Tank car operators load and unload liquids and gases that may corrode, burn or stand under pressure. They need a shut-off that one person can work by hand, or an actuator can drive, and that lets a cleaning tool through. The product is a flanged, full-bore ball valve for a 3 in line, used outdoors and unpainted.

It must seal from either side and stay where it is left. Pressure must never be able to throw the shaft out. The shaft's seal must be adjustable in place. Trapped liquid must relieve itself into the line. No inner metal part may hold a static charge.

The maker is a valve maker with a foundry and a machine shop. Valves are put together by hand, and the largest nose radius on its facing tools is 1.2 mm.

| Target | Limit |
|---|---|
| Volume | 2,000 a year |
| Pipe flanges, ASME B16.5 Class 150 | 190.5 mm across; raised face 127 mm; four 19 mm holes on 152.4 mm |
| Face to face, ASME B16.10 | 203 ± 2 mm |
| Passage | line bore 76 mm; a 68 mm tool passes |
| Pressure | 19 bar at 38 °C; 29 bar shell test without yielding |
| Shell wall | 5.6 mm or more |
| Cargo temperature | −25 to 100 °C |
| Hand effort at 19 bar | 360 N at most on a 350 mm handle; stops bear the same |
| Travel | 90 ± 3° between stops |
| Handle socket | 24 mm round, 17 mm across two flats, M10 screw |
| Actuator bracket | four M10 screws, 110 mm across the pipe by 32 mm along it |
| Inner metal to shell | 10 Ω at most |
| Room | 220 mm wide; 170 mm above the pipe's axis, without handle |
| Mass without handle | 25 kg at most |

**Design reasoning**

## What the line and the hand impose

Shut at 19 bar, the ball is pushed along the pipe. Over a 92 mm seat circle that is π/4 · 92² · 1.9 = 12.6 kN. A hard pull on the handle gives 360 N · 0.35 m = 126 N m, and the shaft, stops and everything that holds them must bear it. The same 360 N also pushes the shaft sideways.

## Getting a 120 mm ball into the shell

The ball's size comes first. The port edges are rounded, so the sphere ends 40.5 mm from the bore's axis. The seat's lip must lie just outside that, at 82 mm diameter. When the ball is shut, the lip must still meet solid metal, so √(R² − 41²) must exceed 40.5. That needs a ball over 115 mm; a 110 mm ball would leak. I take 120 mm, which covers the lip by about 4.6 mm.

| Choice | Option | Verdict |
|---|---|---|
| Shell | One piece, ball put in through a pipe flange | A 120 mm opening in a 127 mm raised face leaves 3.5 mm of gasket land. Out |
| | Three pieces | Two pressure joints where one will do. Out |
| | Body and cap | One joint. Chosen |
| Ball support | Pivots above and below, sprung seats | More bearings and leak paths; the load doesn't call for them. Out |
| | Floating between two seats | 12.6 kN on 1,367 mm² of seat face is 9 MPa. Chosen |
| Shaft seal | O-rings | Can't be tightened in place. Out |
| | V-rings under a gland | Chosen |

The joint lies 29 mm to one side of the ball's centre, so the whole stem bore stays in the body.

## Seats that seal at low and high pressure

Each seat is glass-filled PTFE in a 104 mm pocket. Its back is relieved by up to 0.7 mm inside a 98 mm heel, so the lip can spring. Closing the cap bends each lip back 0.3 mm, which seals at low pressure. At high pressure the ball floats onto the downstream seat.

For that, the ball's slot lies along the flow when shut, and the ball slides on the stem's blade without bending it. Four notches in each seat's rim let pressure past the upstream seat. A 4 mm hole from slot to bore joins the cavity to the line when open.

Fire would take the PTFE. A port edge with a 2 mm chamfer would catch the ball only after 3.3 mm, but the stem's blade binds in the slot at 2.2. So body and cap each have a turned metal lip inside the seat, 1.5 mm from the ball along the flow. At full pressure the ball floats an estimated 0.7 mm, which leaves 0.8 mm for creep and wear.

## A stem that can't come out

The stem goes in from inside. Its 32 mm shoulder can't pass the 25.5 mm hole. Pressure pushes it out with π/4 · 24.5² · 1.9 = 0.9 kN, about 3 MPa on the PTFE bearing.

Three V-rings seal on the stem where it is 24.5 mm across. Above them it is 24 mm, so the rings pass clear of the flats and the ring groove. Two nuts press the compression plate down. The stop can follow it by 3 mm.

The stem runs in the bearing and in the upper adapter's neck, clear of body and plate. A sideways 360 N at its top puts 360 · 79 / 32.5 = 875 N on the neck, about 2 MPa. At 126 N m its flatted top, taken as a 17 mm round with a 10 mm hole, sees 16 · 126,000 · 17 / (π · (17⁴ − 10⁴)) = 148 MPa in shear, of about 297.

## Stops on the gland studs

Two 19 mm bushings stand on the plate around the gland studs, 61 mm apart. A stop keyed to the stem has tabs 24.1 mm wide, which is 61 · sin 45° − 19, so it turns 90°.

At 126 N m, each tab pushes its bushing with 126 / (2 · 0.0216) = 2.9 kN. The bushings clear the studs and push on the plate, which passes 126 / 0.061 = 2.07 kN to each stud through a close hole just above the pad, on an arm of about 7 mm: 32 · 2,070 · 7 / (π · 7.6³) = 336 MPa in bending, and an estimated 420 with the gland's tension. The studs yield at 655.

## The body joint

Six M12 studs tightened to 70 N m, greased, give about 70 / (0.16 · 0.012) = 36.5 kN each, 219 kN in all. Pressure takes 26 kN, or 40 in the shell test, and the gasket an estimated 130 kN at most, so body and cap stay metal to metal. A 2.5 mm recess sets the squeeze of the 3.2 mm gasket, which is wound with graphite because PTFE would burn out of the joint. The top two studs stand closer together, so the cap goes on one way only.

The hubs taper to 57 mm radius to clear the pipe's 5/8 in heavy nuts. A flat keeps the cap's rim 1 mm below the actuator pad.

## A way out for static charge

PTFE insulates both ball and stem. A small spring in the stem's foot presses on the ball. From the stem, charge runs through retaining ring, conical spring, stop, plate, bushings, nuts and studs to the body. The stop's two contact faces are therefore bare nickel.

## Pieces

| Piece | Material | Process and what it asks |
|---|---|---|
| Body, cap | 316, cast | Investment cast, machined; ribs along the die's pull, fillets; pocket, metal lip and joint turned in one chucking |
| Ball | 316 | Cast with cored bore, turned, slot cut by a disc cutter, ground, polished |
| Stem | 316 bar, yield 515 MPa | Turned, milled, polished |
| Seats, stem bearing, upper adapter | PTFE, 15% glass | Turned from tube; no knife edges |
| Lower adapter, V-rings | PTFE | Turned from tube |
| Compression plate | 316, cast | Investment cast; sleeve and bore in one chucking |
| Stop bushings | 316 | Turned |
| Indicator stop | 42CrMo4, 30 HRC | Investment cast, toughened, broached, nickel plated, blackened |
| Grounding spring | 316 wire | Coiled |
| Tag | 304 strip | Laser cut, rolled |

Bought: spiral wound gasket with graphite, studs, nuts, lock nuts, conical spring, retaining ring and rivets.

## Order of assembly

1. Screw all studs into the body and lay in the first seat.
2. Bring the stem with its bearing in through the joint and up.
3. Add packing, plate, bushings and lock nuts from above.
4. Put the grounding spring in the stem's foot and tilt the ball in onto the blade.
5. Fit the gasket, then the cap with the second seat; tighten crosswise.
6. Add stop, conical spring and retaining ring.
7. Test, then rivet on the tag.

The grounding spring is loose until the ball is on, so from step 4 the body lies with its opening upward. The second seat is loose in the cap; if it drops out as the cap is lowered, it can be laid on the ball first.

## Check against the brief

| Target | Verdict |
|---|---|
| 2,000 a year | Met by the processes chosen |
| Flanges, face to face | Met: 190.5, 127, four 19 on 152.4; 203 mm. Open: the 1.2 mm tool nose is under the 1.5 that the flange standard advises. It gives Ra 5.8 µm, within the standard's 3.2 to 6.3, but the buyer must be asked whether that will do |
| Passage | Met: bored 76. With the ball 2° off, 86 mm of straight bore costs 86 · sin 2° = 3, leaving 73 |
| 19 and 29 bar | Met by calculation: at the thinnest wall 2.9 · 52 / 6.6 = 23 MPa, of the 205 at which CF8M yields; tightness both ways to be tested |
| Shell wall | Met: 6.6 mm, between seat pocket and hub taper |
| Temperature | To be tested; PTFE and the nylon lock nuts suit it |
| Corrosive cargo; outdoors, unpainted | Not shown: each cargo must be checked against 316, PTFE, glass and graphite before release. Outside, all metal is stainless but the plated steel stop, which needs a salt spray test |
| Hand effort | To be tested; about 70 N m expected, of 126 |
| Stops bear 126 N m | Met, narrowly: the stop's flat presses the stem at 2 · 126,000 / (8 · 8.47²) = 439 MPa once bedded, of 515 |
| Travel | Met: 90°; about 91.6° estimated under a hard pull |
| Handle, bracket | Met: 24 mm round, 17 across two flats, M10; four M10 on 110 by 32 mm |
| 10 Ω | To be tested on every valve; 1 to 2.3 Ω estimated |
| Room | Met: 199 mm wide, 146.5 mm above the axis |
| Mass | Met: about 20 kg |
| Stays put, shaft held, seal adjustable | Staying put isn't shown: the friction of seats and packing must be measured without pressure, against the handle's weight and the car's shaking. The others are met: 32 mm shoulder; 3 mm of gland travel |
| Trapped liquid | Open, met by the vent. Shut, not yet met: the lips should lift at 4 to 11 bar over the line, which on a full line could just pass 29 bar. Before release they must be made to lift well below 29 − 19 = 10 bar over the line, and both that and their tightness at low pressure have to be tested |

Two weak spots remain. The packing is PTFE, which a fire would take, so this isn't a fire-safe valve, even with metal lips inside the seats and graphite in the body gasket. As the cargo may burn, it needs graphite in the packing too before release, and the whole valve must be proved by a fire test to API 607. Graphite must be pressed harder and rubs harder on the stem, so the gland's load, the studs that also hold the stops, and the hand effort must then be worked out again. Easier-lifting seat lips may let the ball float further, so its gap to the metal lips must be checked with them. The model has neither of these changes yet: it still shows the seat lips and PTFE packing described here. The hub behind the seat and the foot of each flange are hard to feed in casting, so the first castings are radiographed there.

design.py (build123d, millimetres) builds the pieces and their assembly, and ends with product, the parts list, where each made piece names the folder of its shop programs. Its other words: bodies: what moves as one, the first standing still; joins: how the copies of a body hold; joints: a tree, each at 0 in the pose drawn; holds_by: the pair that keeps a setting, or hand, or load; flexible: thin and springy; stops: copies that meet at the end of a range; springs: their two ends; order: each copy with the way it comes from, and how far; show: about six seconds of the product at work; stands: false if it is held, hung or bolted down; mounted: what a wall, door or bench holds; part_of: the larger machine; yearly: how many are made in a year; spec: the ratings, loads, sizes and flows of such a product; turn: leaves its place by turning.

FILE: design.py
"""Split body flanged full bore ball valve, DN 80, Class 150. The flow runs along y; the valve stands shut."""
from math import cos, radians, sin, sqrt, tan

from build123d import *


# Lengths along y and heights along z count from the ball's centre.
# Pipe flanges: ASME B16.5 3 in Class 150 raised face; face to face ASME B16.10
BORE, MOUTH, PORT_END, PORT_STEP = 76, 79, 75, 0.75  # each port is bored from the seat to its step, and left as cast beyond
BACKUP_D, BACKUP_GAP, BACKUP_TIP = 80.8, 1.5, 0.5  # a metal lip inside each seat catches the ball if fire takes the seat; the gap is along the flow
FACE_TO_FACE, BODY_END = 203, 97.5
CAP_END = FACE_TO_FACE - BODY_END
FLANGE_D, FLANGE_T = 190.5, 20
RAISED_D, RAISED_H = 127, 1.6
SERRATION_PITCH = 0.47  # the gasket face's spiral, 54 grooves an inch and Ra 5.8 um, is turned but drawn flat
SERRATION_R = 1.2  # the largest tool nose there is, for the standard's 1.5
BOLT_CIRCLE, BOLT_HOLE, BOLTS = 152.4, 19, 4

# Shell
CHAMBER_R, HUB_R = 70, 62.5
HUB_END, HUB_END_R, HUB_ROUND = 57, 57, 4  # the hub tapers to clear the pipe flange's 5/8 in heavy hex nuts, ASME B18.2.2
NECK_R, CAVITY_R, POCKET_D, POCKET_FLOOR = 47, 62, 104, 48
ROOT_FILLET, NECK_FILLET, BLEND, EDGE_ROUND, RIM_ROUND = 9, 6, 2.5, 2, 1

# Body joint
JOINT_D, JOINT_FRONT, JOINT_BACK = 199, 16, 41
JOINT_FACE = 29  # where body and cap meet, metal to metal
NOTCH_W, NOTCH_DEEP = 8.5, 2.8
REGISTER_D, REGISTER_DEEP, SPIGOT_D, SPIGOT_L, SPIGOT_LEAD = 127, 8, 126.9, 7, 1
SEAL_ID, SEAL_OD, SEAL_T, SEAL_FREE, RECESS_D = 127.5, 136.5, 2.5, 3.2, 138  # the spigot centres the gasket, and the recess leaves it room to spread
STUD_CIRCLE, STUD_RELIEF = 165, 19
STUD_ANGLES = (0, 65, 115, 180, 240, 300)  # the top two stand closer, so that the cap goes on one way only
STUDS = len(STUD_ANGLES)
STUD_D, STUD_PITCH = 12, 1.75
STUD_L, STUD_END, STUD_SHANK = 25, 15, 7  # DIN 939: the tap end seats on its run-out
STUD_HOLE, STUD_TAPPED, STUD_DRILLED = 13, 19, 22
NUT_AF, NUT_H = 18, 10.8  # ISO 4032 M12, greased and tightened to 70 N m

# Actuator pad and what carries it
PAD_L, PAD_W, PAD_T, PAD_TOP, PAD_CORNER = 136, 2 * JOINT_FACE, 15, 98.5, 4
PAD_UNDER = PAD_TOP - PAD_T
CAP_FLAT = PAD_TOP - 1  # a flat keeps the cap's rim under an actuator's bracket
PAD_HOLES_X, PAD_HOLES_Y, PAD_THREAD, PAD_PITCH = 110, 32, 10, 1.5
PAD_TAPPED, PAD_DRILLED = 18, 20.5
BOSS_D, RIB_L, RIB_FRONT, RIB_ROUND, RIB_FILLET = 50, 104, -5.5, 2, 3.5
WEB_FRONT, WEB_FOOT, WEB_FOOT_L = 10, 40, 116

# Ball and seats
BALL_D, PORT_ROUND = 120, 1.5
SLOT_W, SLOT_FLOOR, SLOT_R = 14, 47, 50
VENT_D, VENT_AT = 4, 8  # joins slot and bore, so that the open valve traps no liquid round the ball
SEAT_OD, SEAT_ID, SEAT_FRONT, SEAT_FACE_D = 103.8, 82, 37, 92  # the lip lies on the sphere, open or shut
SEAT_PRELOAD, SEAT_GAP = 0.3, 0.3  # the ball bends the lip back by the first; pressure closes the second at the face's outer edge
SEAT_HEEL_D, SEAT_RELIEF = 98, 0.7  # the ring springs on its heel, and under pressure beds its whole back on the pocket's floor
SEAT_CHAMFER, SEAT_NOTCH, SEAT_NOTCHES = 1.5, 4, 4

STEM_D, STEM_TOP, STEM_AF, STEM_CHAMFER = 24, 146.5, 17, 1.5
SHANK_D, SHANK_TOP, SHANK_LEAD = 24.5, 109, 1  # the sealing length is thicker, so that the packing passes clear of flats and groove
LONG_FLAT, SHORT_FLAT = 111, 133  # heights at which the flats end; the stop can follow the gland down by 3
HANDLE_THREAD, HANDLE_PITCH = 10, 1.5
HANDLE_TAPPED, HANDLE_DRILLED = 16, 19
HEAD_D, SHOULDER, BLADE_W, BLADE_TOP, BLADE_TIP, BLADE_R = 32, 66, 13.8, 61, 47.5, 45
STEM_HOLE, GUIDE_PLAY = 25.5, 0.05  # the stem runs in its bearing and in the upper adapter's liner, clear of body and plate
BEARING_T, BEARING_SEAT, LINER_SEAT, LINER_L = 3, 33, 27.7, 16
PACKING_D, PACKING_FLOOR, LOWER_T, UPPER_T = 32, 75, 2.5, 4
VEE_RINGS, VEE_T, VEE_H, VEE_GRIP, VEE_HEEL = 3, 3.5, 1.5, 0.04, 0.1
VEE_ANGLE, ROOT_W, ROOT_DEEP = 82, 1, 2  # each hollow is keener than the square ridge in it, which wedges its lips apart
VEE_R, VEE_HALF = (PACKING_D + SHANK_D) / 4, (PACKING_D - SHANK_D) / 4
PACKING_TOP = PACKING_FLOOR + LOWER_T + VEE_RINGS * VEE_T + UPPER_T
GROUND_D, GROUND_WIRE, GROUND_COILS, GROUND_FREE, GROUND_HOLE, GROUND_DEEP = 4.5, 0.5, 7, 13, 5, 9.5
GROUND_FITTED = BLADE_TIP + GROUND_DEEP - SLOT_FLOOR

# Gland
INCH = 25.4
GLAND_SPAN, GLAND_THREAD, GLAND_PITCH, GLAND_STUD_TOP = 61, 3 / 8 * INCH, INCH / 16, 131.5  # 3/8-16 UNC
GLAND_STUD_L, GLAND_TAPPED, GLAND_DRILLED = 1.75 * INCH, 14, 17  # each stud stops short of the tap's run-out
PLATE_UNDER, PLATE_T, PLATE_R, PLATE_END_R, SLEEVE_D = 103.5, 11, 21, 10, 31.9
PLATE_TOP = PLATE_UNDER + PLATE_T
BUSHING_D, BUSHING_H = 19, 7
# The bushings stand in the plate, clear of the studs; the plate's close holes pass the stop's force to the studs just above the pad
BUSHING_BORE, PILOT_D, PILOT_L, PILOT_SEAT, PILOT_DEEP, GLAND_HOLE = 10.2, 13.95, 3.5, 14, 4, 9.7
LOCK_AF, LOCK_HEX, LOCK_H = 9 / 16 * INCH, 4, 7  # thin nylon-insert nut, ASME B18.16.6

# Indicator stop, spring and ring
TRAVEL = 90
STOP_D, STOP_T, LONG_TAB, TAB_CORNER = 40, 8, 28.5, 2
SHORT_TAB, STOP_PLAY = 25, 0.05  # the play is before plating
STOP_NICKEL = 0.02  # the stop earths the stem: its spring seat and underside are bare nickel, masked from the black
MARK_D, MARK_DEEP = 6, 0.6  # a dimple under the long tab marks the side that goes down
TAB_W = GLAND_SPAN * sin(radians(TRAVEL / 2)) - BUSHING_D
RING_AT, RING_T, RING_B, RING_LUG, RING_GAP, RING_HOLE = 130.2, 1.2, 3, 4.4, 4, 2  # DIN 471 24 x 1.2
GROOVE_D, GROOVE_W = 22.9, 1.3
CONE_WIRE, CONE_COILS = 1.4, [(16.3, 0.6), (16.3, 2.8), (15.5, 1.2), (13.9, 4.4), (13.1, 3), (13.1, 0.6)]  # radius and pitch of each half turn, as fitted
CONE_FREE = 20  # free length: it presses with 8 N, and with 6 N when the gland is right down

# Tag
TAG_Y, TAG_W, TAG_T, TAG_ANGLE, TAG_CORNER = -87, 11, 0.5, 55, 1.5
RIVET_ANGLES, RIVET_D, RIVET_HEAD, RIVET_CROWN, RIVET_BORE = (-52, 0, 52), 2.5, 5, 1, 1.55
RIVET_L, RIVET_SWELL, RIVET_DRILLED, TAG_HOLE, TAG_SLOT = 6, 0.08, 8, 2.7, 4

AXIS_Z = JOINT_D / 2
BREAK = 0.5  # chamfer at tapped holes, packing bore, ports, bearing, bushings and their seats
LOW, HIGH = (Align.CENTER, Align.CENTER, Align.MIN), (Align.CENTER, Align.CENTER, Align.MAX)


def leg(radius, other):
    """The second coordinate of a point on a circle."""
    return sqrt(radius**2 - other**2)


def corners(sketch, *points):
    return [sketch.vertices().sort_by_distance((*point, 0))[0] for point in points]


def across(y):
    """The plane square to the flow at y, looking along +y."""
    return Plane((0, y, 0), x_dir=(1, 0, 0), z_dir=(0, 1, 0))


def ring_of(count, diameter, first=0):
    """The x and z of holes that are evenly spaced round the flow."""
    return [(diameter / 2 * cos(radians(a)), diameter / 2 * sin(radians(a))) for a in (first + k * 360 / count for k in range(count))]


BOLT_PLACES = ring_of(BOLTS, BOLT_CIRCLE, 45)
STUD_PLACES = [(STUD_CIRCLE / 2 * cos(radians(a)), STUD_CIRCLE / 2 * sin(radians(a))) for a in STUD_ANGLES]
PAD_PLACES = [(x * PAD_HOLES_X / 2, y * PAD_HOLES_Y / 2) for x, y in ((-1, -1), (1, -1), (1, 1), (-1, 1))]
GLAND_PLACES = [(-GLAND_SPAN / 2, 0), (GLAND_SPAN / 2, 0)]
RIVET_PLACES = [Pos(0, TAG_Y, 0) * Rot(0, a, 0) * Pos(0, 0, FLANGE_D / 2) for a in RIVET_ANGLES]


def turned(points):
    """A ring or pin about z, from its half section as radius and height."""
    with BuildPart() as part:
        with BuildSketch(Plane.XZ):
            Polygon(*points, align=None)
        revolve(axis=Axis.Z)
    return part.part


def tapped_hole(d, pitch, tapped, drilled):
    """The room that drill, countersink and tap leave, from z = 0 down."""
    core = round(d - pitch, 1) / 2
    return turned([(0, 0), (0, -drilled - core * tan(radians(20))), (core, -drilled), (core, -tapped), (d / 2, -tapped), (d / 2, -BREAK), (d / 2 + BREAK, 0)])


def pipe_end(end):
    """Half section of seat hub, neck and pipe flange, out to the raised face at y = end."""
    back, front = end - FLANGE_T, end - RAISED_H
    with BuildSketch() as section:
        Polygon((0, JOINT_FACE), (HUB_R, JOINT_FACE), (HUB_END_R, HUB_END), (NECK_R, HUB_END), (NECK_R, back), (FLANGE_D / 2, back), (FLANGE_D / 2, front),
                (RAISED_D / 2, front), (RAISED_D / 2, end), (0, end), align=None)
        fillet(corners(section, (HUB_END_R, HUB_END)), HUB_ROUND)
        fillet(corners(section, (NECK_R, HUB_END), (NECK_R, back)), NECK_FILLET)
        fillet(corners(section, (FLANGE_D / 2, back)), EDGE_ROUND)
        fillet(corners(section, (FLANGE_D / 2, front), (RAISED_D / 2, front)), RIM_ROUND)
    return section.sketch


def pocket_and_bore():
    """The turned faces, from the corner of the seat pocket to the port's step."""
    tip = BACKUP_D / 2 - BACKUP_TIP
    front = leg(BALL_D / 2, tip) + BACKUP_GAP
    return [(POCKET_D / 2, POCKET_FLOOR), (BACKUP_D / 2, POCKET_FLOOR), (BACKUP_D / 2, front), (tip, front),
            (BORE / 2, leg(BALL_D / 2, BORE / 2) + BACKUP_GAP), (BORE / 2, PORT_END)]


def mouth(end):
    """The port's cast, tapering end, from its step out to y = end."""
    return [(BORE / 2 + PORT_STEP, PORT_END + PORT_STEP), (MOUTH / 2, end - BREAK), (MOUTH / 2 + BREAK, end)]


def passage(end):
    """Half section of the ball's cavity, the seat pocket and the port, from the ball's centre to y = end."""
    pocket = (POCKET_D / 2, leg(CAVITY_R, POCKET_D / 2))
    with BuildSketch() as section:
        with BuildLine():
            Polyline(pocket, *pocket_and_bore(), *mouth(end), (0, end), (0, 0), (CAVITY_R, 0))
            RadiusArc((CAVITY_R, 0), pocket, -CAVITY_R)
        make_face()
    return section.sketch


def notch():
    """The vee across the joint's rim that lines the cap up with the body."""
    with BuildPart() as vee:
        with BuildSketch(across(JOINT_FRONT)):
            Polygon((NOTCH_DEEP - JOINT_D / 2, 0), (-NOTCH_DEEP - JOINT_D / 2, NOTCH_W), (-NOTCH_DEEP - JOINT_D / 2, -NOTCH_W), align=None)
        extrude(amount=JOINT_BACK - JOINT_FRONT)
    return vee.part


def pedestal_plan(web):
    """Stem boss, cross rib and a web of that length, seen from above."""
    back = (Align.CENTER, Align.MIN)
    with BuildSketch() as plan:
        Circle(BOSS_D / 2)
        with Locations((0, RIB_FRONT)):
            Rectangle(RIB_L, JOINT_FACE - RIB_FRONT, align=back)
        with Locations((0, WEB_FRONT)):
            Rectangle(web, JOINT_FACE - WEB_FRONT, align=back)
        for x, y, radius in ((leg(BOSS_D / 2, RIB_FRONT), RIB_FRONT, NECK_FILLET), (RIB_L / 2, RIB_FRONT, RIB_ROUND), (RIB_L / 2, WEB_FRONT, RIB_FILLET), (web / 2, WEB_FRONT, RIB_ROUND)):
            fillet(corners(plan, (x, y), (-x, y)), radius)
    return plan.sketch


def body_outside():
    """The body's cast form, still solid."""
    with BuildPart() as body:
        with BuildSketch() as section:
            add(pipe_end(BODY_END).mirror(Plane.XZ))
            with BuildLine():
                Polyline((CHAMBER_R, 0), (CHAMBER_R, JOINT_FRONT), (JOINT_D / 2, JOINT_FRONT), (JOINT_D / 2, JOINT_FACE), (0, JOINT_FACE), (0, -CHAMBER_R))
                RadiusArc((0, -CHAMBER_R), (CHAMBER_R, 0), -CHAMBER_R)
            make_face()
            fillet(corners(section, (CHAMBER_R, JOINT_FRONT)), ROOT_FILLET)
            fillet(corners(section, (HUB_R, -leg(CHAMBER_R, HUB_R))), NECK_FILLET)
            fillet(corners(section, (JOINT_D / 2, JOINT_FRONT)), RIM_ROUND)
        add(revolve(axis=Axis.Y, mode=Mode.PRIVATE).rotate(Axis.Y, 90))

        with BuildPart() as pedestal:  # boss, rib and web under the pad
            loft([Pos(0, 0, WEB_FOOT) * pedestal_plan(WEB_FOOT_L), Pos(0, 0, PAD_UNDER + BREAK) * pedestal_plan(PAD_L)], ruled=True)
            with Locations((0, 0, PAD_UNDER)):
                Box(PAD_L + 4 * BLEND, PAD_W, PAD_T, align=LOW)
            fillet([e for e in pedestal.edges(Select.NEW) if (e @ 0.5).Y < JOINT_FACE - 1], BLEND)
        fillet([e for e in body.edges(Select.NEW) if (e @ 0.5).Z < PAD_UNDER - 1 and (e @ 0.5).Y < JOINT_FACE - 1], BLEND)
        split(bisect_by=Plane.XY.offset(PAD_TOP), keep=Keep.BOTTOM)
        with BuildPart(mode=Mode.SUBTRACT):  # the pad's outline, down to the joint's rim
            with BuildSketch(Plane.XY.offset(PAD_TOP)):
                Rectangle(JOINT_D, 2 * PAD_W)
                RectangleRounded(PAD_L, PAD_W, PAD_CORNER, mode=Mode.SUBTRACT)
            extrude(amount=WEB_FOOT - PAD_TOP)
            Cylinder(JOINT_D / 2 + BLEND, 2 * PAD_W, rotation=(90, 0, 0), mode=Mode.SUBTRACT)

        with BuildSketch(across(JOINT_FRONT)):  # the root fillet is cut back beside the two level studs
            with GridLocations(STUD_CIRCLE, 0, 2, 1):
                Circle(STUD_RELIEF / 2)
        extrude(amount=-ROOT_FILLET, mode=Mode.SUBTRACT)
        add(notch(), mode=Mode.SUBTRACT)
    return body.part


def make_body():
    with BuildPart() as body:
        add(body_outside())
        with BuildSketch():  # passage, spigot register and seal recess
            add(passage(BODY_END).mirror(Plane.XZ))
            Polygon((0, 0), (CAVITY_R, 0), (CAVITY_R, JOINT_FACE - REGISTER_DEEP), (REGISTER_D / 2, JOINT_FACE - REGISTER_DEEP), (REGISTER_D / 2, JOINT_FACE - SEAL_T),
                    (RECESS_D / 2, JOINT_FACE - SEAL_T), (RECESS_D / 2, JOINT_FACE), (0, JOINT_FACE), align=None)
        revolve(axis=Axis.Y, mode=Mode.SUBTRACT)
        # bearing seat, stem hole and packing bore
        add(turned([(0, BLADE_TIP), (BEARING_SEAT / 2, BLADE_TIP), (BEARING_SEAT / 2, SHOULDER + BEARING_T), (STEM_HOLE / 2, SHOULDER + BEARING_T), (STEM_HOLE / 2, PACKING_FLOOR),
                    (PACKING_D / 2, PACKING_FLOOR), (PACKING_D / 2, PAD_TOP - BREAK), (PACKING_D / 2 + BREAK, PAD_TOP), (0, PAD_TOP)]), mode=Mode.SUBTRACT)
        with BuildSketch(across(-BODY_END)):
            with Locations(BOLT_PLACES):
                Circle(BOLT_HOLE / 2)
        extrude(amount=FLANGE_T, mode=Mode.SUBTRACT)
        with Locations([(x, JOINT_FACE, z) for x, z in STUD_PLACES]):
            add(tapped_hole(STUD_D, STUD_PITCH, STUD_TAPPED, STUD_DRILLED), rotation=(-90, 0, 0), mode=Mode.SUBTRACT)
        with Locations((0, 0, PAD_TOP)):
            with Locations(PAD_PLACES):
                add(tapped_hole(PAD_THREAD, PAD_PITCH, PAD_TAPPED, PAD_DRILLED), mode=Mode.SUBTRACT)
            with Locations(GLAND_PLACES):
                add(tapped_hole(GLAND_THREAD, GLAND_PITCH, GLAND_TAPPED, GLAND_DRILLED), mode=Mode.SUBTRACT)
        with Locations(RIVET_PLACES):
            Cylinder(RIVET_D / 2, RIVET_DRILLED, align=HIGH, mode=Mode.SUBTRACT)
    return body.part


def cap_outside():
    """The cap's cast form, still solid."""
    with BuildPart() as cap:
        with BuildSketch() as section:
            add(pipe_end(CAP_END))
            Polygon((0, JOINT_FACE - SPIGOT_L), (SPIGOT_D / 2 - SPIGOT_LEAD, JOINT_FACE - SPIGOT_L), (SPIGOT_D / 2, JOINT_FACE - SPIGOT_L + SPIGOT_LEAD), (SPIGOT_D / 2, JOINT_FACE),
                    (JOINT_D / 2, JOINT_FACE), (JOINT_D / 2, JOINT_BACK), (0, JOINT_BACK), align=None)
            fillet(corners(section, (HUB_R, JOINT_BACK)), NECK_FILLET)
            fillet(corners(section, (JOINT_D / 2, JOINT_BACK)), RIM_ROUND)
        revolve(axis=Axis.Y)
        split(bisect_by=Plane.XY.offset(CAP_FLAT), keep=Keep.BOTTOM)
        add(notch(), mode=Mode.SUBTRACT)
    return cap.part


def make_cap():
    with BuildPart() as cap:
        add(cap_outside())
        revolve(passage(CAP_END).faces(), axis=Axis.Y, mode=Mode.SUBTRACT)
        with BuildSketch(across(CAP_END)):
            with Locations(BOLT_PLACES):
                Circle(BOLT_HOLE / 2)
        extrude(amount=-FLANGE_T, mode=Mode.SUBTRACT)
        with BuildSketch(Plane.XZ.offset(-JOINT_BACK)):
            with Locations(STUD_PLACES):
                Circle(STUD_HOLE / 2)
        extrude(amount=JOINT_BACK - JOINT_FACE, mode=Mode.SUBTRACT)
    return cap.part


def make_ball():
    """Its bore runs along x, its slot along y."""
    end = leg(BALL_D / 2, BORE / 2)
    with BuildPart() as ball:
        with BuildSketch() as section:
            with BuildLine():
                ThreePointArc((-end, BORE / 2), (0, BALL_D / 2), (end, BORE / 2))
                Line((end, BORE / 2), (-end, BORE / 2))
            make_face()
            fillet(section.vertices(), PORT_ROUND)
        revolve(axis=Axis.X)
        with Locations((0, 0, SLOT_FLOOR + SLOT_R)):
            Cylinder(SLOT_R, SLOT_W, rotation=(0, 90, 0), mode=Mode.SUBTRACT)
        with Locations((0, VENT_AT, 0)):
            Cylinder(VENT_D / 2, BALL_D / 2, align=LOW, mode=Mode.SUBTRACT)
    return ball.part


def seat_face():
    """Inner and outer edge of the face that the ball lies on."""
    return [(d / 2, leg(BALL_D / 2 + off, d / 2)) for d, off in ((SEAT_ID, -SEAT_PRELOAD), (SEAT_FACE_D, SEAT_GAP))]


def make_seat():
    """About z, with the ball's centre at the origin. The relieved back lets the lip spring; it is drawn free, into the ball."""
    inner, outer = seat_face()
    with BuildPart() as seat:
        with BuildSketch(Plane.XZ):
            with BuildLine():
                Polyline(outer, (outer[0] + 2 * (outer[1] - SEAT_FRONT), SEAT_FRONT), (SEAT_OD / 2, SEAT_FRONT), (SEAT_OD / 2, POCKET_FLOOR - SEAT_CHAMFER),
                         (SEAT_OD / 2 - SEAT_CHAMFER, POCKET_FLOOR), (SEAT_HEEL_D / 2, POCKET_FLOOR), (inner[0], POCKET_FLOOR - SEAT_RELIEF), inner)
                RadiusArc(inner, outer, BALL_D / 2)
            make_face()
        revolve(axis=Axis.Z)
        with BuildSketch():  # notches let pressure past the upstream seat
            with PolarLocations(SEAT_OD / 2 + BREAK, SEAT_NOTCHES):
                Circle(SEAT_NOTCH / 2)
        extrude(amount=POCKET_FLOOR, mode=Mode.SUBTRACT)
    return seat.part

def make_stem():
    r, head = STEM_D / 2, HEAD_D / 2
    rim = (head, BLADE_TIP + BLADE_R - leg(BLADE_R, head))
    with BuildPart() as stem:
        with BuildSketch(Plane.XZ):
            with BuildLine():
                Polyline(rim, (head, SHOULDER), (SHANK_D / 2, SHOULDER), (SHANK_D / 2, SHANK_TOP), (r, SHANK_TOP + SHANK_LEAD),
                         (r, RING_AT + RING_T - GROOVE_W), (GROOVE_D / 2, RING_AT + RING_T - GROOVE_W), (GROOVE_D / 2, RING_AT + RING_T),
                         (r, RING_AT + RING_T), (r, STEM_TOP - STEM_CHAMFER), (r - STEM_CHAMFER, STEM_TOP), (0, STEM_TOP), (0, BLADE_TIP))
                RadiusArc((0, BLADE_TIP), rim, -BLADE_R)
            make_face()
        revolve(axis=Axis.Z)
        with Locations((0, -STEM_AF / 2 - r / 2, LONG_FLAT), (0, STEM_AF / 2 + r / 2, SHORT_FLAT)):  # flats for stop and handle
            Box(STEM_D, r, STEM_TOP, align=LOW, mode=Mode.SUBTRACT)
        with Locations((0, 0, BLADE_TOP)), GridLocations(BLADE_W + head, 0, 2, 1):  # sides of the blade
            Box(head, HEAD_D, HEAD_D, align=HIGH, mode=Mode.SUBTRACT)
        with Locations((0, 0, STEM_TOP)):
            add(tapped_hole(HANDLE_THREAD, HANDLE_PITCH, HANDLE_TAPPED, HANDLE_DRILLED), mode=Mode.SUBTRACT)
        with Locations((0, 0, BLADE_TIP)):
            Cylinder(GROUND_HOLE / 2, GROUND_DEEP, align=LOW, mode=Mode.SUBTRACT)
    return stem.part


def washer(outer, inner, thickness):
    return turned([(inner / 2, 0), (outer / 2, 0), (outer / 2, thickness), (inner / 2, thickness)])


def make_stem_bearing():
    """Takes the stem's thrust and guides its foot. The chamfer clears the root of the shoulder."""
    inner, outer = SHANK_D / 2 + GUIDE_PLAY, BEARING_SEAT / 2 - GUIDE_PLAY
    return turned([(inner, 0), (outer, 0), (outer, BEARING_T), (inner + BREAK, BEARING_T), (inner, BEARING_T - BREAK)])


def ridge(z, play):
    """A packing ring's square roof, from bore to stem; the next ring's lips stand on it at z."""
    half = VEE_HALF - play
    return [(VEE_R + half, z + VEE_H - half), (VEE_R, z + VEE_H), (VEE_R - half, z + VEE_H - half)]


def hollow(play):
    """A packing ring's underside, from stem to bore: a lip, a vee with a relieved root, and a lip."""
    side = [(VEE_HALF - play, 0), (VEE_H, 0), (ROOT_W / 2, (VEE_H - ROOT_W / 2) / tan(radians(VEE_ANGLE / 2))), (ROOT_W / 2, ROOT_DEEP)]
    return [(VEE_R - u, z) for u, z in side] + [(VEE_R + u, z) for u, z in side[::-1]]


def make_lower_adapter():
    return turned([(SHANK_D / 2 + GUIDE_PLAY, 0), (PACKING_D / 2 - GUIDE_PLAY, 0), *ridge(LOWER_T, GUIDE_PLAY)])


def make_v_ring():
    """Its flared lips are tight on stem and bore before the gland spreads them further."""
    return turned(hollow(-VEE_GRIP) + ridge(VEE_T, VEE_HEEL))


def make_upper_adapter():
    """Its neck lines the compression plate's bore."""
    neck, top = LINER_SEAT / 2 - GUIDE_PLAY, UPPER_T + LINER_L
    return turned([*hollow(GUIDE_PLAY), (PACKING_D / 2 - GUIDE_PLAY, UPPER_T), (neck, UPPER_T), (neck, top), (SHANK_D / 2 + GUIDE_PLAY, top)])


def plate_outline():
    lean = (PLATE_R - PLATE_END_R) / (GLAND_SPAN / 2)
    side = [(PLATE_R * lean, PLATE_R * leg(1, lean)), (GLAND_SPAN / 2 + PLATE_END_R * lean, PLATE_END_R * leg(1, lean))]
    half = side + [(x, -y) for x, y in side[::-1]]
    with BuildSketch() as outline:
        Polygon(*(half + [(-x, -y) for x, y in half])[::-1], align=None)
        Circle(PLATE_R)
        with Locations(GLAND_PLACES):
            Circle(PLATE_END_R)
    return outline.sketch


def make_compression_plate():
    with BuildPart() as plate:
        extrude(plate_outline(), amount=PLATE_T)
        Cylinder(SLEEVE_D / 2, PLATE_UNDER - PACKING_TOP, align=HIGH)
        Hole(STEM_HOLE / 2)
        with Locations((0, 0, PACKING_TOP - PLATE_UNDER)):
            Cylinder(LINER_SEAT / 2, LINER_L, align=LOW, mode=Mode.SUBTRACT)
        with Locations((0, 0, PLATE_T)), Locations(GLAND_PLACES):
            CounterBoreHole(GLAND_HOLE / 2, PILOT_SEAT / 2, PILOT_DEEP)
            Cone(PILOT_SEAT / 2, PILOT_SEAT / 2 + BREAK, BREAK, align=HIGH, mode=Mode.SUBTRACT)
    return plate.part


def make_stop_bushing():
    with BuildPart() as bushing:
        Cylinder(BUSHING_D / 2, BUSHING_H, align=LOW)
        chamfer(bushing.edges().filter_by(GeomType.CIRCLE), BREAK)
        Cylinder(PILOT_D / 2, PILOT_L, align=HIGH)
        chamfer(bushing.edges().sort_by(Axis.Z)[0], BREAK)
        Hole(BUSHING_BORE / 2)
    return bushing.part


def stop_outline():
    """The long tab lies over the body, against the left bushing."""
    with BuildSketch() as outline:
        with Locations(Rot(0, 0, TRAVEL / 2) * Pos((SHORT_TAB - LONG_TAB) / 2, 0)):
            Rectangle(LONG_TAB + SHORT_TAB, TAB_W)
        Circle(STOP_D / 2)
        fillet(outline.vertices(), TAB_CORNER)
    return outline.sketch


def stop_blank():
    with BuildPart() as blank:
        extrude(stop_outline(), amount=STOP_T)
        with Locations(Rot(0, 0, TRAVEL / 2) * Pos(-STOP_D / 2, 0)):
            Cylinder(MARK_D / 2, MARK_DEEP, align=LOW, mode=Mode.SUBTRACT)
    return blank.part


def make_indicator_stop():
    """Its D hole takes the long flat alone, so the long tab can't be put on over the cap."""
    with BuildPart() as stop:
        add(stop_blank())
        with BuildSketch():
            Circle(STEM_D / 2 + STOP_PLAY)
            with Locations((0, -STEM_AF / 2 - STOP_PLAY)):
                Rectangle(STEM_D, STEM_D, align=(Align.CENTER, Align.MAX), mode=Mode.SUBTRACT)
        extrude(amount=STOP_T, mode=Mode.SUBTRACT)
    return stop.part


def make_grounding_spring():
    return washer(GROUND_D, GROUND_D - 2 * GROUND_WIRE, GROUND_FITTED)  # its coils as a plain tube


def make_tag():
    """About the flow axis, lying on the flange's rim."""
    r = FLANGE_D / 2
    with BuildPart() as tag:
        with BuildSketch(Plane.YZ.rotated((0, -TAG_ANGLE, 0))):
            with Locations((TAG_Y, r + TAG_T / 2)):
                Rectangle(TAG_W, TAG_T)
        revolve(axis=Axis.Y, revolution_arc=2 * TAG_ANGLE)
        fillet([e for e in tag.edges() if e.length < 2 * TAG_T], TAG_CORNER)
        for angle, place in zip(RIVET_ANGLES, RIVET_PLACES):
            with BuildSketch(place):
                SlotOverall(TAG_SLOT, TAG_HOLE) if angle else Circle(TAG_HOLE / 2)
            extrude(amount=2 * TAG_T, both=True, mode=Mode.SUBTRACT)
    return tag.part


# Bought parts
def make_body_seal():
    return washer(SEAL_OD, SEAL_ID, SEAL_T)  # its windings as one ring, already squeezed by 22%


def stud(d, length):
    with BuildPart() as rod:
        Cylinder(d / 2, length, align=HIGH)
        chamfer(rod.edges().filter_by(GeomType.CIRCLE), d / 12)
    return rod.part


def nut(d, flats, hexagon, height):
    """A hexagon with chamfered corners; a lock nut has a collar above it, rolled over its insert."""
    corner = flats / 2 / cos(radians(30))
    drop = (corner - flats / 2) * tan(radians(30))
    with BuildPart() as part:
        with BuildSketch():
            RegularPolygon(corner, 6)
        extrude(amount=hexagon)
        add(turned([(0, 0), (flats / 2, 0), (corner, drop), (corner, hexagon - drop), (flats / 2, hexagon), (0, hexagon)]), mode=Mode.INTERSECT)
        if height > hexagon:
            Cylinder(flats / 2 - 0.1, height, align=LOW)
            fillet(part.edges().sort_by(Axis.Z)[-1], (height - hexagon) / 2)
        Hole(d / 2)
    return part.part


def make_conical_spring():
    x, z = CONE_COILS[0][0], CONE_WIRE / 2
    points = [(x, 0, z)]
    for k, (radius, pitch) in enumerate(CONE_COILS):
        reach = radius * (-1) ** k
        points += [(x - reach + reach * cos(radians(a)), reach * sin(radians(a)), z + pitch * a / 360) for a in range(20, 181, 20)]
        x, _, z = points[-1]
    with BuildPart() as spring:
        with BuildLine():
            wire = Spline(*points)
        with BuildSketch(Plane(wire @ 0, z_dir=wire % 0)):
            Circle(CONE_WIRE / 2)
        sweep(is_frenet=True)
    return spring.part


def make_retaining_ring():
    inner, eye = GROOVE_D / 2, RING_GAP / 2 + RING_HOLE
    with BuildPart() as ring:
        with BuildSketch():
            with Locations((0, 0.2 * RING_B)):
                Circle(inner + 0.8 * RING_B)
            with Locations((0, -inner)):
                Rectangle(RING_GAP + 4 * RING_HOLE, 2 * RING_LUG)
            Circle(inner + RING_LUG, mode=Mode.INTERSECT)
            Circle(inner, mode=Mode.SUBTRACT)
            Rectangle(RING_GAP, STEM_D, align=(Align.CENTER, Align.MAX), mode=Mode.SUBTRACT)
            with Locations((0, -leg(inner + RING_LUG / 2, eye))), GridLocations(2 * eye, 0, 2, 1):
                Circle(RING_HOLE / 2, mode=Mode.SUBTRACT)
        extrude(amount=RING_T)
    return ring.part


def make_rivet():
    """As set: the mandrel has swollen its shank into the wall of the blind hole."""
    with BuildPart() as rivet:
        Cylinder(RIVET_HEAD / 2, RIVET_CROWN, align=LOW)
        fillet(rivet.edges().sort_by(Axis.Z)[-1], 0.8 * RIVET_CROWN)
        Cylinder((RIVET_D + RIVET_SWELL) / 2, RIVET_L, align=HIGH)  # its bulb as a plain shank
        Hole(RIVET_BORE / 2, RIVET_L / 2)
    return rivet.part


if __name__ == "__main__":
    centre = Pos(0, 0, AXIS_Z)
    seat, v_ring, bushing, rivet = make_seat(), make_v_ring(), make_stop_bushing(), make_rivet()
    body_stud, body_nut = stud(STUD_D, STUD_END + STUD_L), nut(STUD_D, NUT_AF, NUT_H, NUT_H)
    gland_stud, lock_nut = stud(GLAND_THREAD, GLAND_STUD_L), nut(GLAND_THREAD, LOCK_AF, LOCK_HEX, LOCK_H)
    assembly = Compound(children=[
        centre * make_body(),  # Body-1
        centre * make_cap(),  # Cap-1
        centre * make_ball(),  # Ball-1
        centre * Rot(90, 0, 0) * seat,  # Seat-1
        centre * Rot(-90, 0, 0) * seat,  # Seat-2
        centre * across(JOINT_FACE - SEAL_T).location * make_body_seal(),  # Body seal-1
        *[centre * Pos(x, JOINT_FACE - STUD_END, z) * Rot(90, 0, 0) * body_stud for x, z in STUD_PLACES],  # Body stud
        *[centre * Pos(x, JOINT_BACK, z) * Rot(-90, 0, 30) * body_nut for x, z in STUD_PLACES],  # Body nut
        centre * make_stem(),  # Stem-1
        centre * Pos(0, 0, SHOULDER + BEARING_T) * Rot(180, 0, 0) * make_stem_bearing(),  # Stem bearing-1
        centre * Pos(0, 0, SLOT_FLOOR) * make_grounding_spring(),  # Grounding spring-1
        centre * Pos(0, 0, PACKING_FLOOR) * make_lower_adapter(),  # Lower adapter-1
        *[centre * Pos(0, 0, PACKING_FLOOR + LOWER_T + k * VEE_T) * v_ring for k in range(VEE_RINGS)],  # V-ring
        centre * Pos(0, 0, PACKING_TOP - UPPER_T) * make_upper_adapter(),  # Upper adapter-1
        centre * Pos(0, 0, PLATE_UNDER) * make_compression_plate(),  # Compression plate-1
        *[centre * Pos(x, y, GLAND_STUD_TOP) * gland_stud for x, y in GLAND_PLACES],  # Gland stud
        *[centre * Pos(x, y, PLATE_TOP) * bushing for x, y in GLAND_PLACES],  # Stop bushing
        *[centre * Pos(x, y, PLATE_TOP + BUSHING_H) * lock_nut for x, y in GLAND_PLACES],  # Lock nut
        centre * Pos(0, 0, PLATE_TOP) * make_indicator_stop(),  # Indicator stop-1
        centre * Pos(0, 0, PLATE_TOP + STOP_T) * Rot(0, 0, 135) * make_conical_spring(),  # Conical spring-1
        centre * Pos(0, 0, RING_AT) * Rot(0, 0, 135) * make_retaining_ring(),  # Retaining ring-1
        centre * make_tag(),  # Tag-1
        *[centre * place * Pos(0, 0, TAG_T) * rivet for place in RIVET_PLACES],  # Rivet
    ])


def copies(name, count):
    return [f"{name}-{k + 1}" for k in range(count)]


def made(name, material, finish):
    return {name: {"folder": name.lower().replace(" ", "_").replace("-", "_"), "material": material, "finish": finish}}


def thread(male, d, pitch, end, start=0):
    return [{"male": male, "d": d, "pitch": pitch, "from": [0, 0, start], "to": [0, 0, end]}]


RATING = 19  # bar, ASME B16.34 Class 150 in CF8M
STAINLESS = "stainless steel 316"  # the castings are its cast grade, CF8M
UP, FROM_CAP = [0, 0, 1], [0, 1, 0]
product = {
    "name": "Split body flanged full bore ball valve, DN 80 Class 150",
    "yearly": 2000,
    "pieces": {
        **made("Body", STAINLESS, "cast stainless steel"),
        **made("Cap", STAINLESS, "cast stainless steel"),
        **made("Ball", STAINLESS, "polished stainless steel"),
        **made("Seat", "PTFE", "white plastic"),  # filled with 15% glass
        **made("Stem", STAINLESS, "polished stainless steel"),  # cold drawn to a yield of 515 MPa
        **made("Stem bearing", "PTFE", "white plastic"),  # filled with 15% glass
        **made("Lower adapter", "PTFE", "white plastic"),
        **made("V-ring", "PTFE", "white plastic"),
        **made("Upper adapter", "PTFE", "white plastic"),  # filled with 15% glass
        **made("Compression plate", STAINLESS, "cast stainless steel"),
        **made("Stop bushing", STAINLESS, "stainless steel"),
        **made("Indicator stop", "alloy steel 42CrMo4", "blackened steel"),  # toughened to 30 HRC by the foundry, before broaching; its black is black nickel over the plating
        **made("Grounding spring", STAINLESS, "stainless steel"),
        **made("Tag", "stainless steel 304", "stainless steel"),
        "Body seal": {"bought": f"low-stress spiral wound gasket {SEAL_ID} x {SEAL_OD} x {SEAL_FREE}, 316 and graphite",
                      "material": STAINLESS, "finish": "stainless steel", "grams": 20},  # steel strip wound with graphite tape
        "Body stud": {"bought": f"tap-end stud DIN 939 M12x{STUD_L}, stainless A4-80", "material": STAINLESS, "finish": "stainless steel",
                      "threads": thread(True, STUD_D, STUD_PITCH, -STUD_END) + thread(True, STUD_D, STUD_PITCH, -STUD_END - STUD_L, -STUD_END - STUD_SHANK)},
        "Body nut": {"bought": "hexagon nut ISO 4032 M12, stainless A4-80", "material": STAINLESS, "finish": "stainless steel", "threads": thread(False, STUD_D, STUD_PITCH, NUT_H)},
        "Gland stud": {"bought": "all-thread stud 3/8-16 UNC x 1 3/4 in, stainless ASTM A193 B8M class 2", "material": STAINLESS, "finish": "stainless steel",
                       "threads": thread(True, GLAND_THREAD, GLAND_PITCH, -GLAND_STUD_L)},
        "Lock nut": {"bought": "thin nylon-insert lock nut 3/8-16 UNC, stainless 316", "material": STAINLESS, "finish": "stainless steel", "threads": thread(False, GLAND_THREAD, GLAND_PITCH, LOCK_H)},
        "Conical spring": {"bought": f"conical compression spring {CONE_WIRE} x 34 x {CONE_FREE}, small end 27.6, 0.65 N/mm, stainless",
                           "material": "stainless spring steel 301", "finish": "stainless steel"},
        "Retaining ring": {"bought": "shaft circlip DIN 471 24 x 1.2, groove 22.9 x 1.3, stainless", "material": "stainless spring steel 301", "finish": "stainless steel", "flexible": True},
        "Rivet": {"bought": "blind rivet 2.4 x 6, dome, stainless", "material": "stainless steel 304", "finish": "stainless steel"},
    },
    # pressure floats the ball along its slot onto the far seat, and ball and stop follow the stem with a degree of play
    "bodies": {"shell": ["Body-1"], "rotor": ["Stem-1", "Ball-1", "Grounding spring-1", "Indicator stop-1", "Conical spring-1", "Retaining ring-1"]},
    "joins": [[name, "Body-1", "press"] for name in copies("Rivet", len(RIVET_ANGLES))],  # each goes in loose and is then swollen tight
    # both seats and the packing hold the ball by their friction
    "joints": [{"name": "valve", "type": "hinge", "on": "shell", "moves": "rotor", "at": [0, 0, AXIS_Z], "axis": UP, "range": [0, TRAVEL], "holds_by": ["Seat-2", "Ball-1"]}],
    # the long tab meets the bushing that is named, and the short tab the other one as well
    "stops": [{"joint": "valve", "at": 0, "between": ["Indicator stop-1", "Stop bushing-1"]}, {"joint": "valve", "at": TRAVEL, "between": ["Indicator stop-1", "Stop bushing-2"]}],
    "springs": [{"copy": "Grounding spring-1", "from": ["rotor", [0, 0, AXIS_Z + SLOT_FLOOR]], "to": ["rotor", [0, 0, AXIS_Z + SLOT_FLOOR + GROUND_FITTED]]},
                {"copy": "Conical spring-1", "from": ["rotor", [0, 0, AXIS_Z + PLATE_TOP + STOP_T]], "to": ["rotor", [0, 0, AXIS_Z + RING_AT]]}],
    "order": [
        {"put": ["Body-1"]},
        {"put": copies("Body stud", STUDS), "from": FROM_CAP, "travel": 25},
        {"put": copies("Gland stud", 2), "from": UP, "travel": 20},
        {"put": ["Seat-1"], "from": FROM_CAP, "travel": 110},
        {"group": "stem", "steps": [{"put": ["Stem-1"]}, {"put": ["Stem bearing-1"], "from": UP, "travel": 90}]},
        {"put": ["@stem"], "path": [[0, 0, -92], [0, 80, 0]]},
        *[{"put": [name], "from": UP, "travel": 80} for name in ("Lower adapter-1", *copies("V-ring", VEE_RINGS), "Upper adapter-1", "Compression plate-1")],
        {"put": copies("Stop bushing", 2), "from": UP, "travel": 25},
        {"put": copies("Lock nut", 2), "from": UP, "travel": 20},
        {"put": ["Grounding spring-1"], "path": [[0, 0, -20], [0, 70, 0]]},
        {"put": ["Ball-1"], "turn": {"at": [0, 13, AXIS_Z + SLOT_FLOOR + SLOT_R], "axis": [1, 0, 0], "angle": 15}, "from": FROM_CAP, "travel": 100},
        {"put": ["Body seal-1"], "from": FROM_CAP, "travel": 45},
        {"group": "cap", "steps": [{"put": ["Cap-1"]}, {"put": ["Seat-2"], "from": [0, -1, 0], "travel": 35}]},
        {"put": ["@cap"], "from": FROM_CAP, "travel": 50},
        *[{"put": [name], "path": [[0, 20, 0], [x / 2, 0, z / 2]]} for name, (x, z) in zip(copies("Body nut", STUDS), STUD_PLACES)],
        *[{"put": [name], "from": UP, "travel": 40} for name in ("Indicator stop-1", "Conical spring-1", "Retaining ring-1", "Tag-1")],  # pliers spread the ring
        *[{"put": [f"Rivet-{k + 1}"], "from": [sin(radians(a)), 0, cos(radians(a))], "travel": 10} for k, a in enumerate(RIVET_ANGLES)],
    ],
    "show": [{"move": {"valve": TRAVEL}, "seconds": 2.5}, {"move": {"valve": TRAVEL}, "seconds": 1}, {"move": {"valve": 0}, "seconds": 2.5}],
    "stands": False,
    "mounted": ["Body-1", "Cap-1"],
    "part_of": "railroad tank car",
    "spec": {
        "size": [JOINT_D, FACE_TO_FACE, AXIS_Z + STEM_TOP],
        "grams": 20000,
        "mates": [["Body-1", f"PCD {BOLT_CIRCLE}"], ["Cap-1", f"PCD {BOLT_CIRCLE}"], ["Stem-1", f"M{HANDLE_THREAD}"]],
        # 70 N m turns the ball at full pressure; a hand's 360 N on a handle of 350 puts 126 on stem and stops
        "loads": [{"in": "Body-1", "bar": RATING}, {"in": "Cap-1", "bar": RATING}, {"joint": "valve", "newton_metres": 126}],
        "flows": [{"of": "water", "bar": RATING, "in": [0, CAP_END - 3, AXIS_Z], "out": [0, 3 - BODY_END, AXIS_Z], "open": {"valve": TRAVEL}, "shut": {"valve": 0}, "bore": BORE}],
    },
}
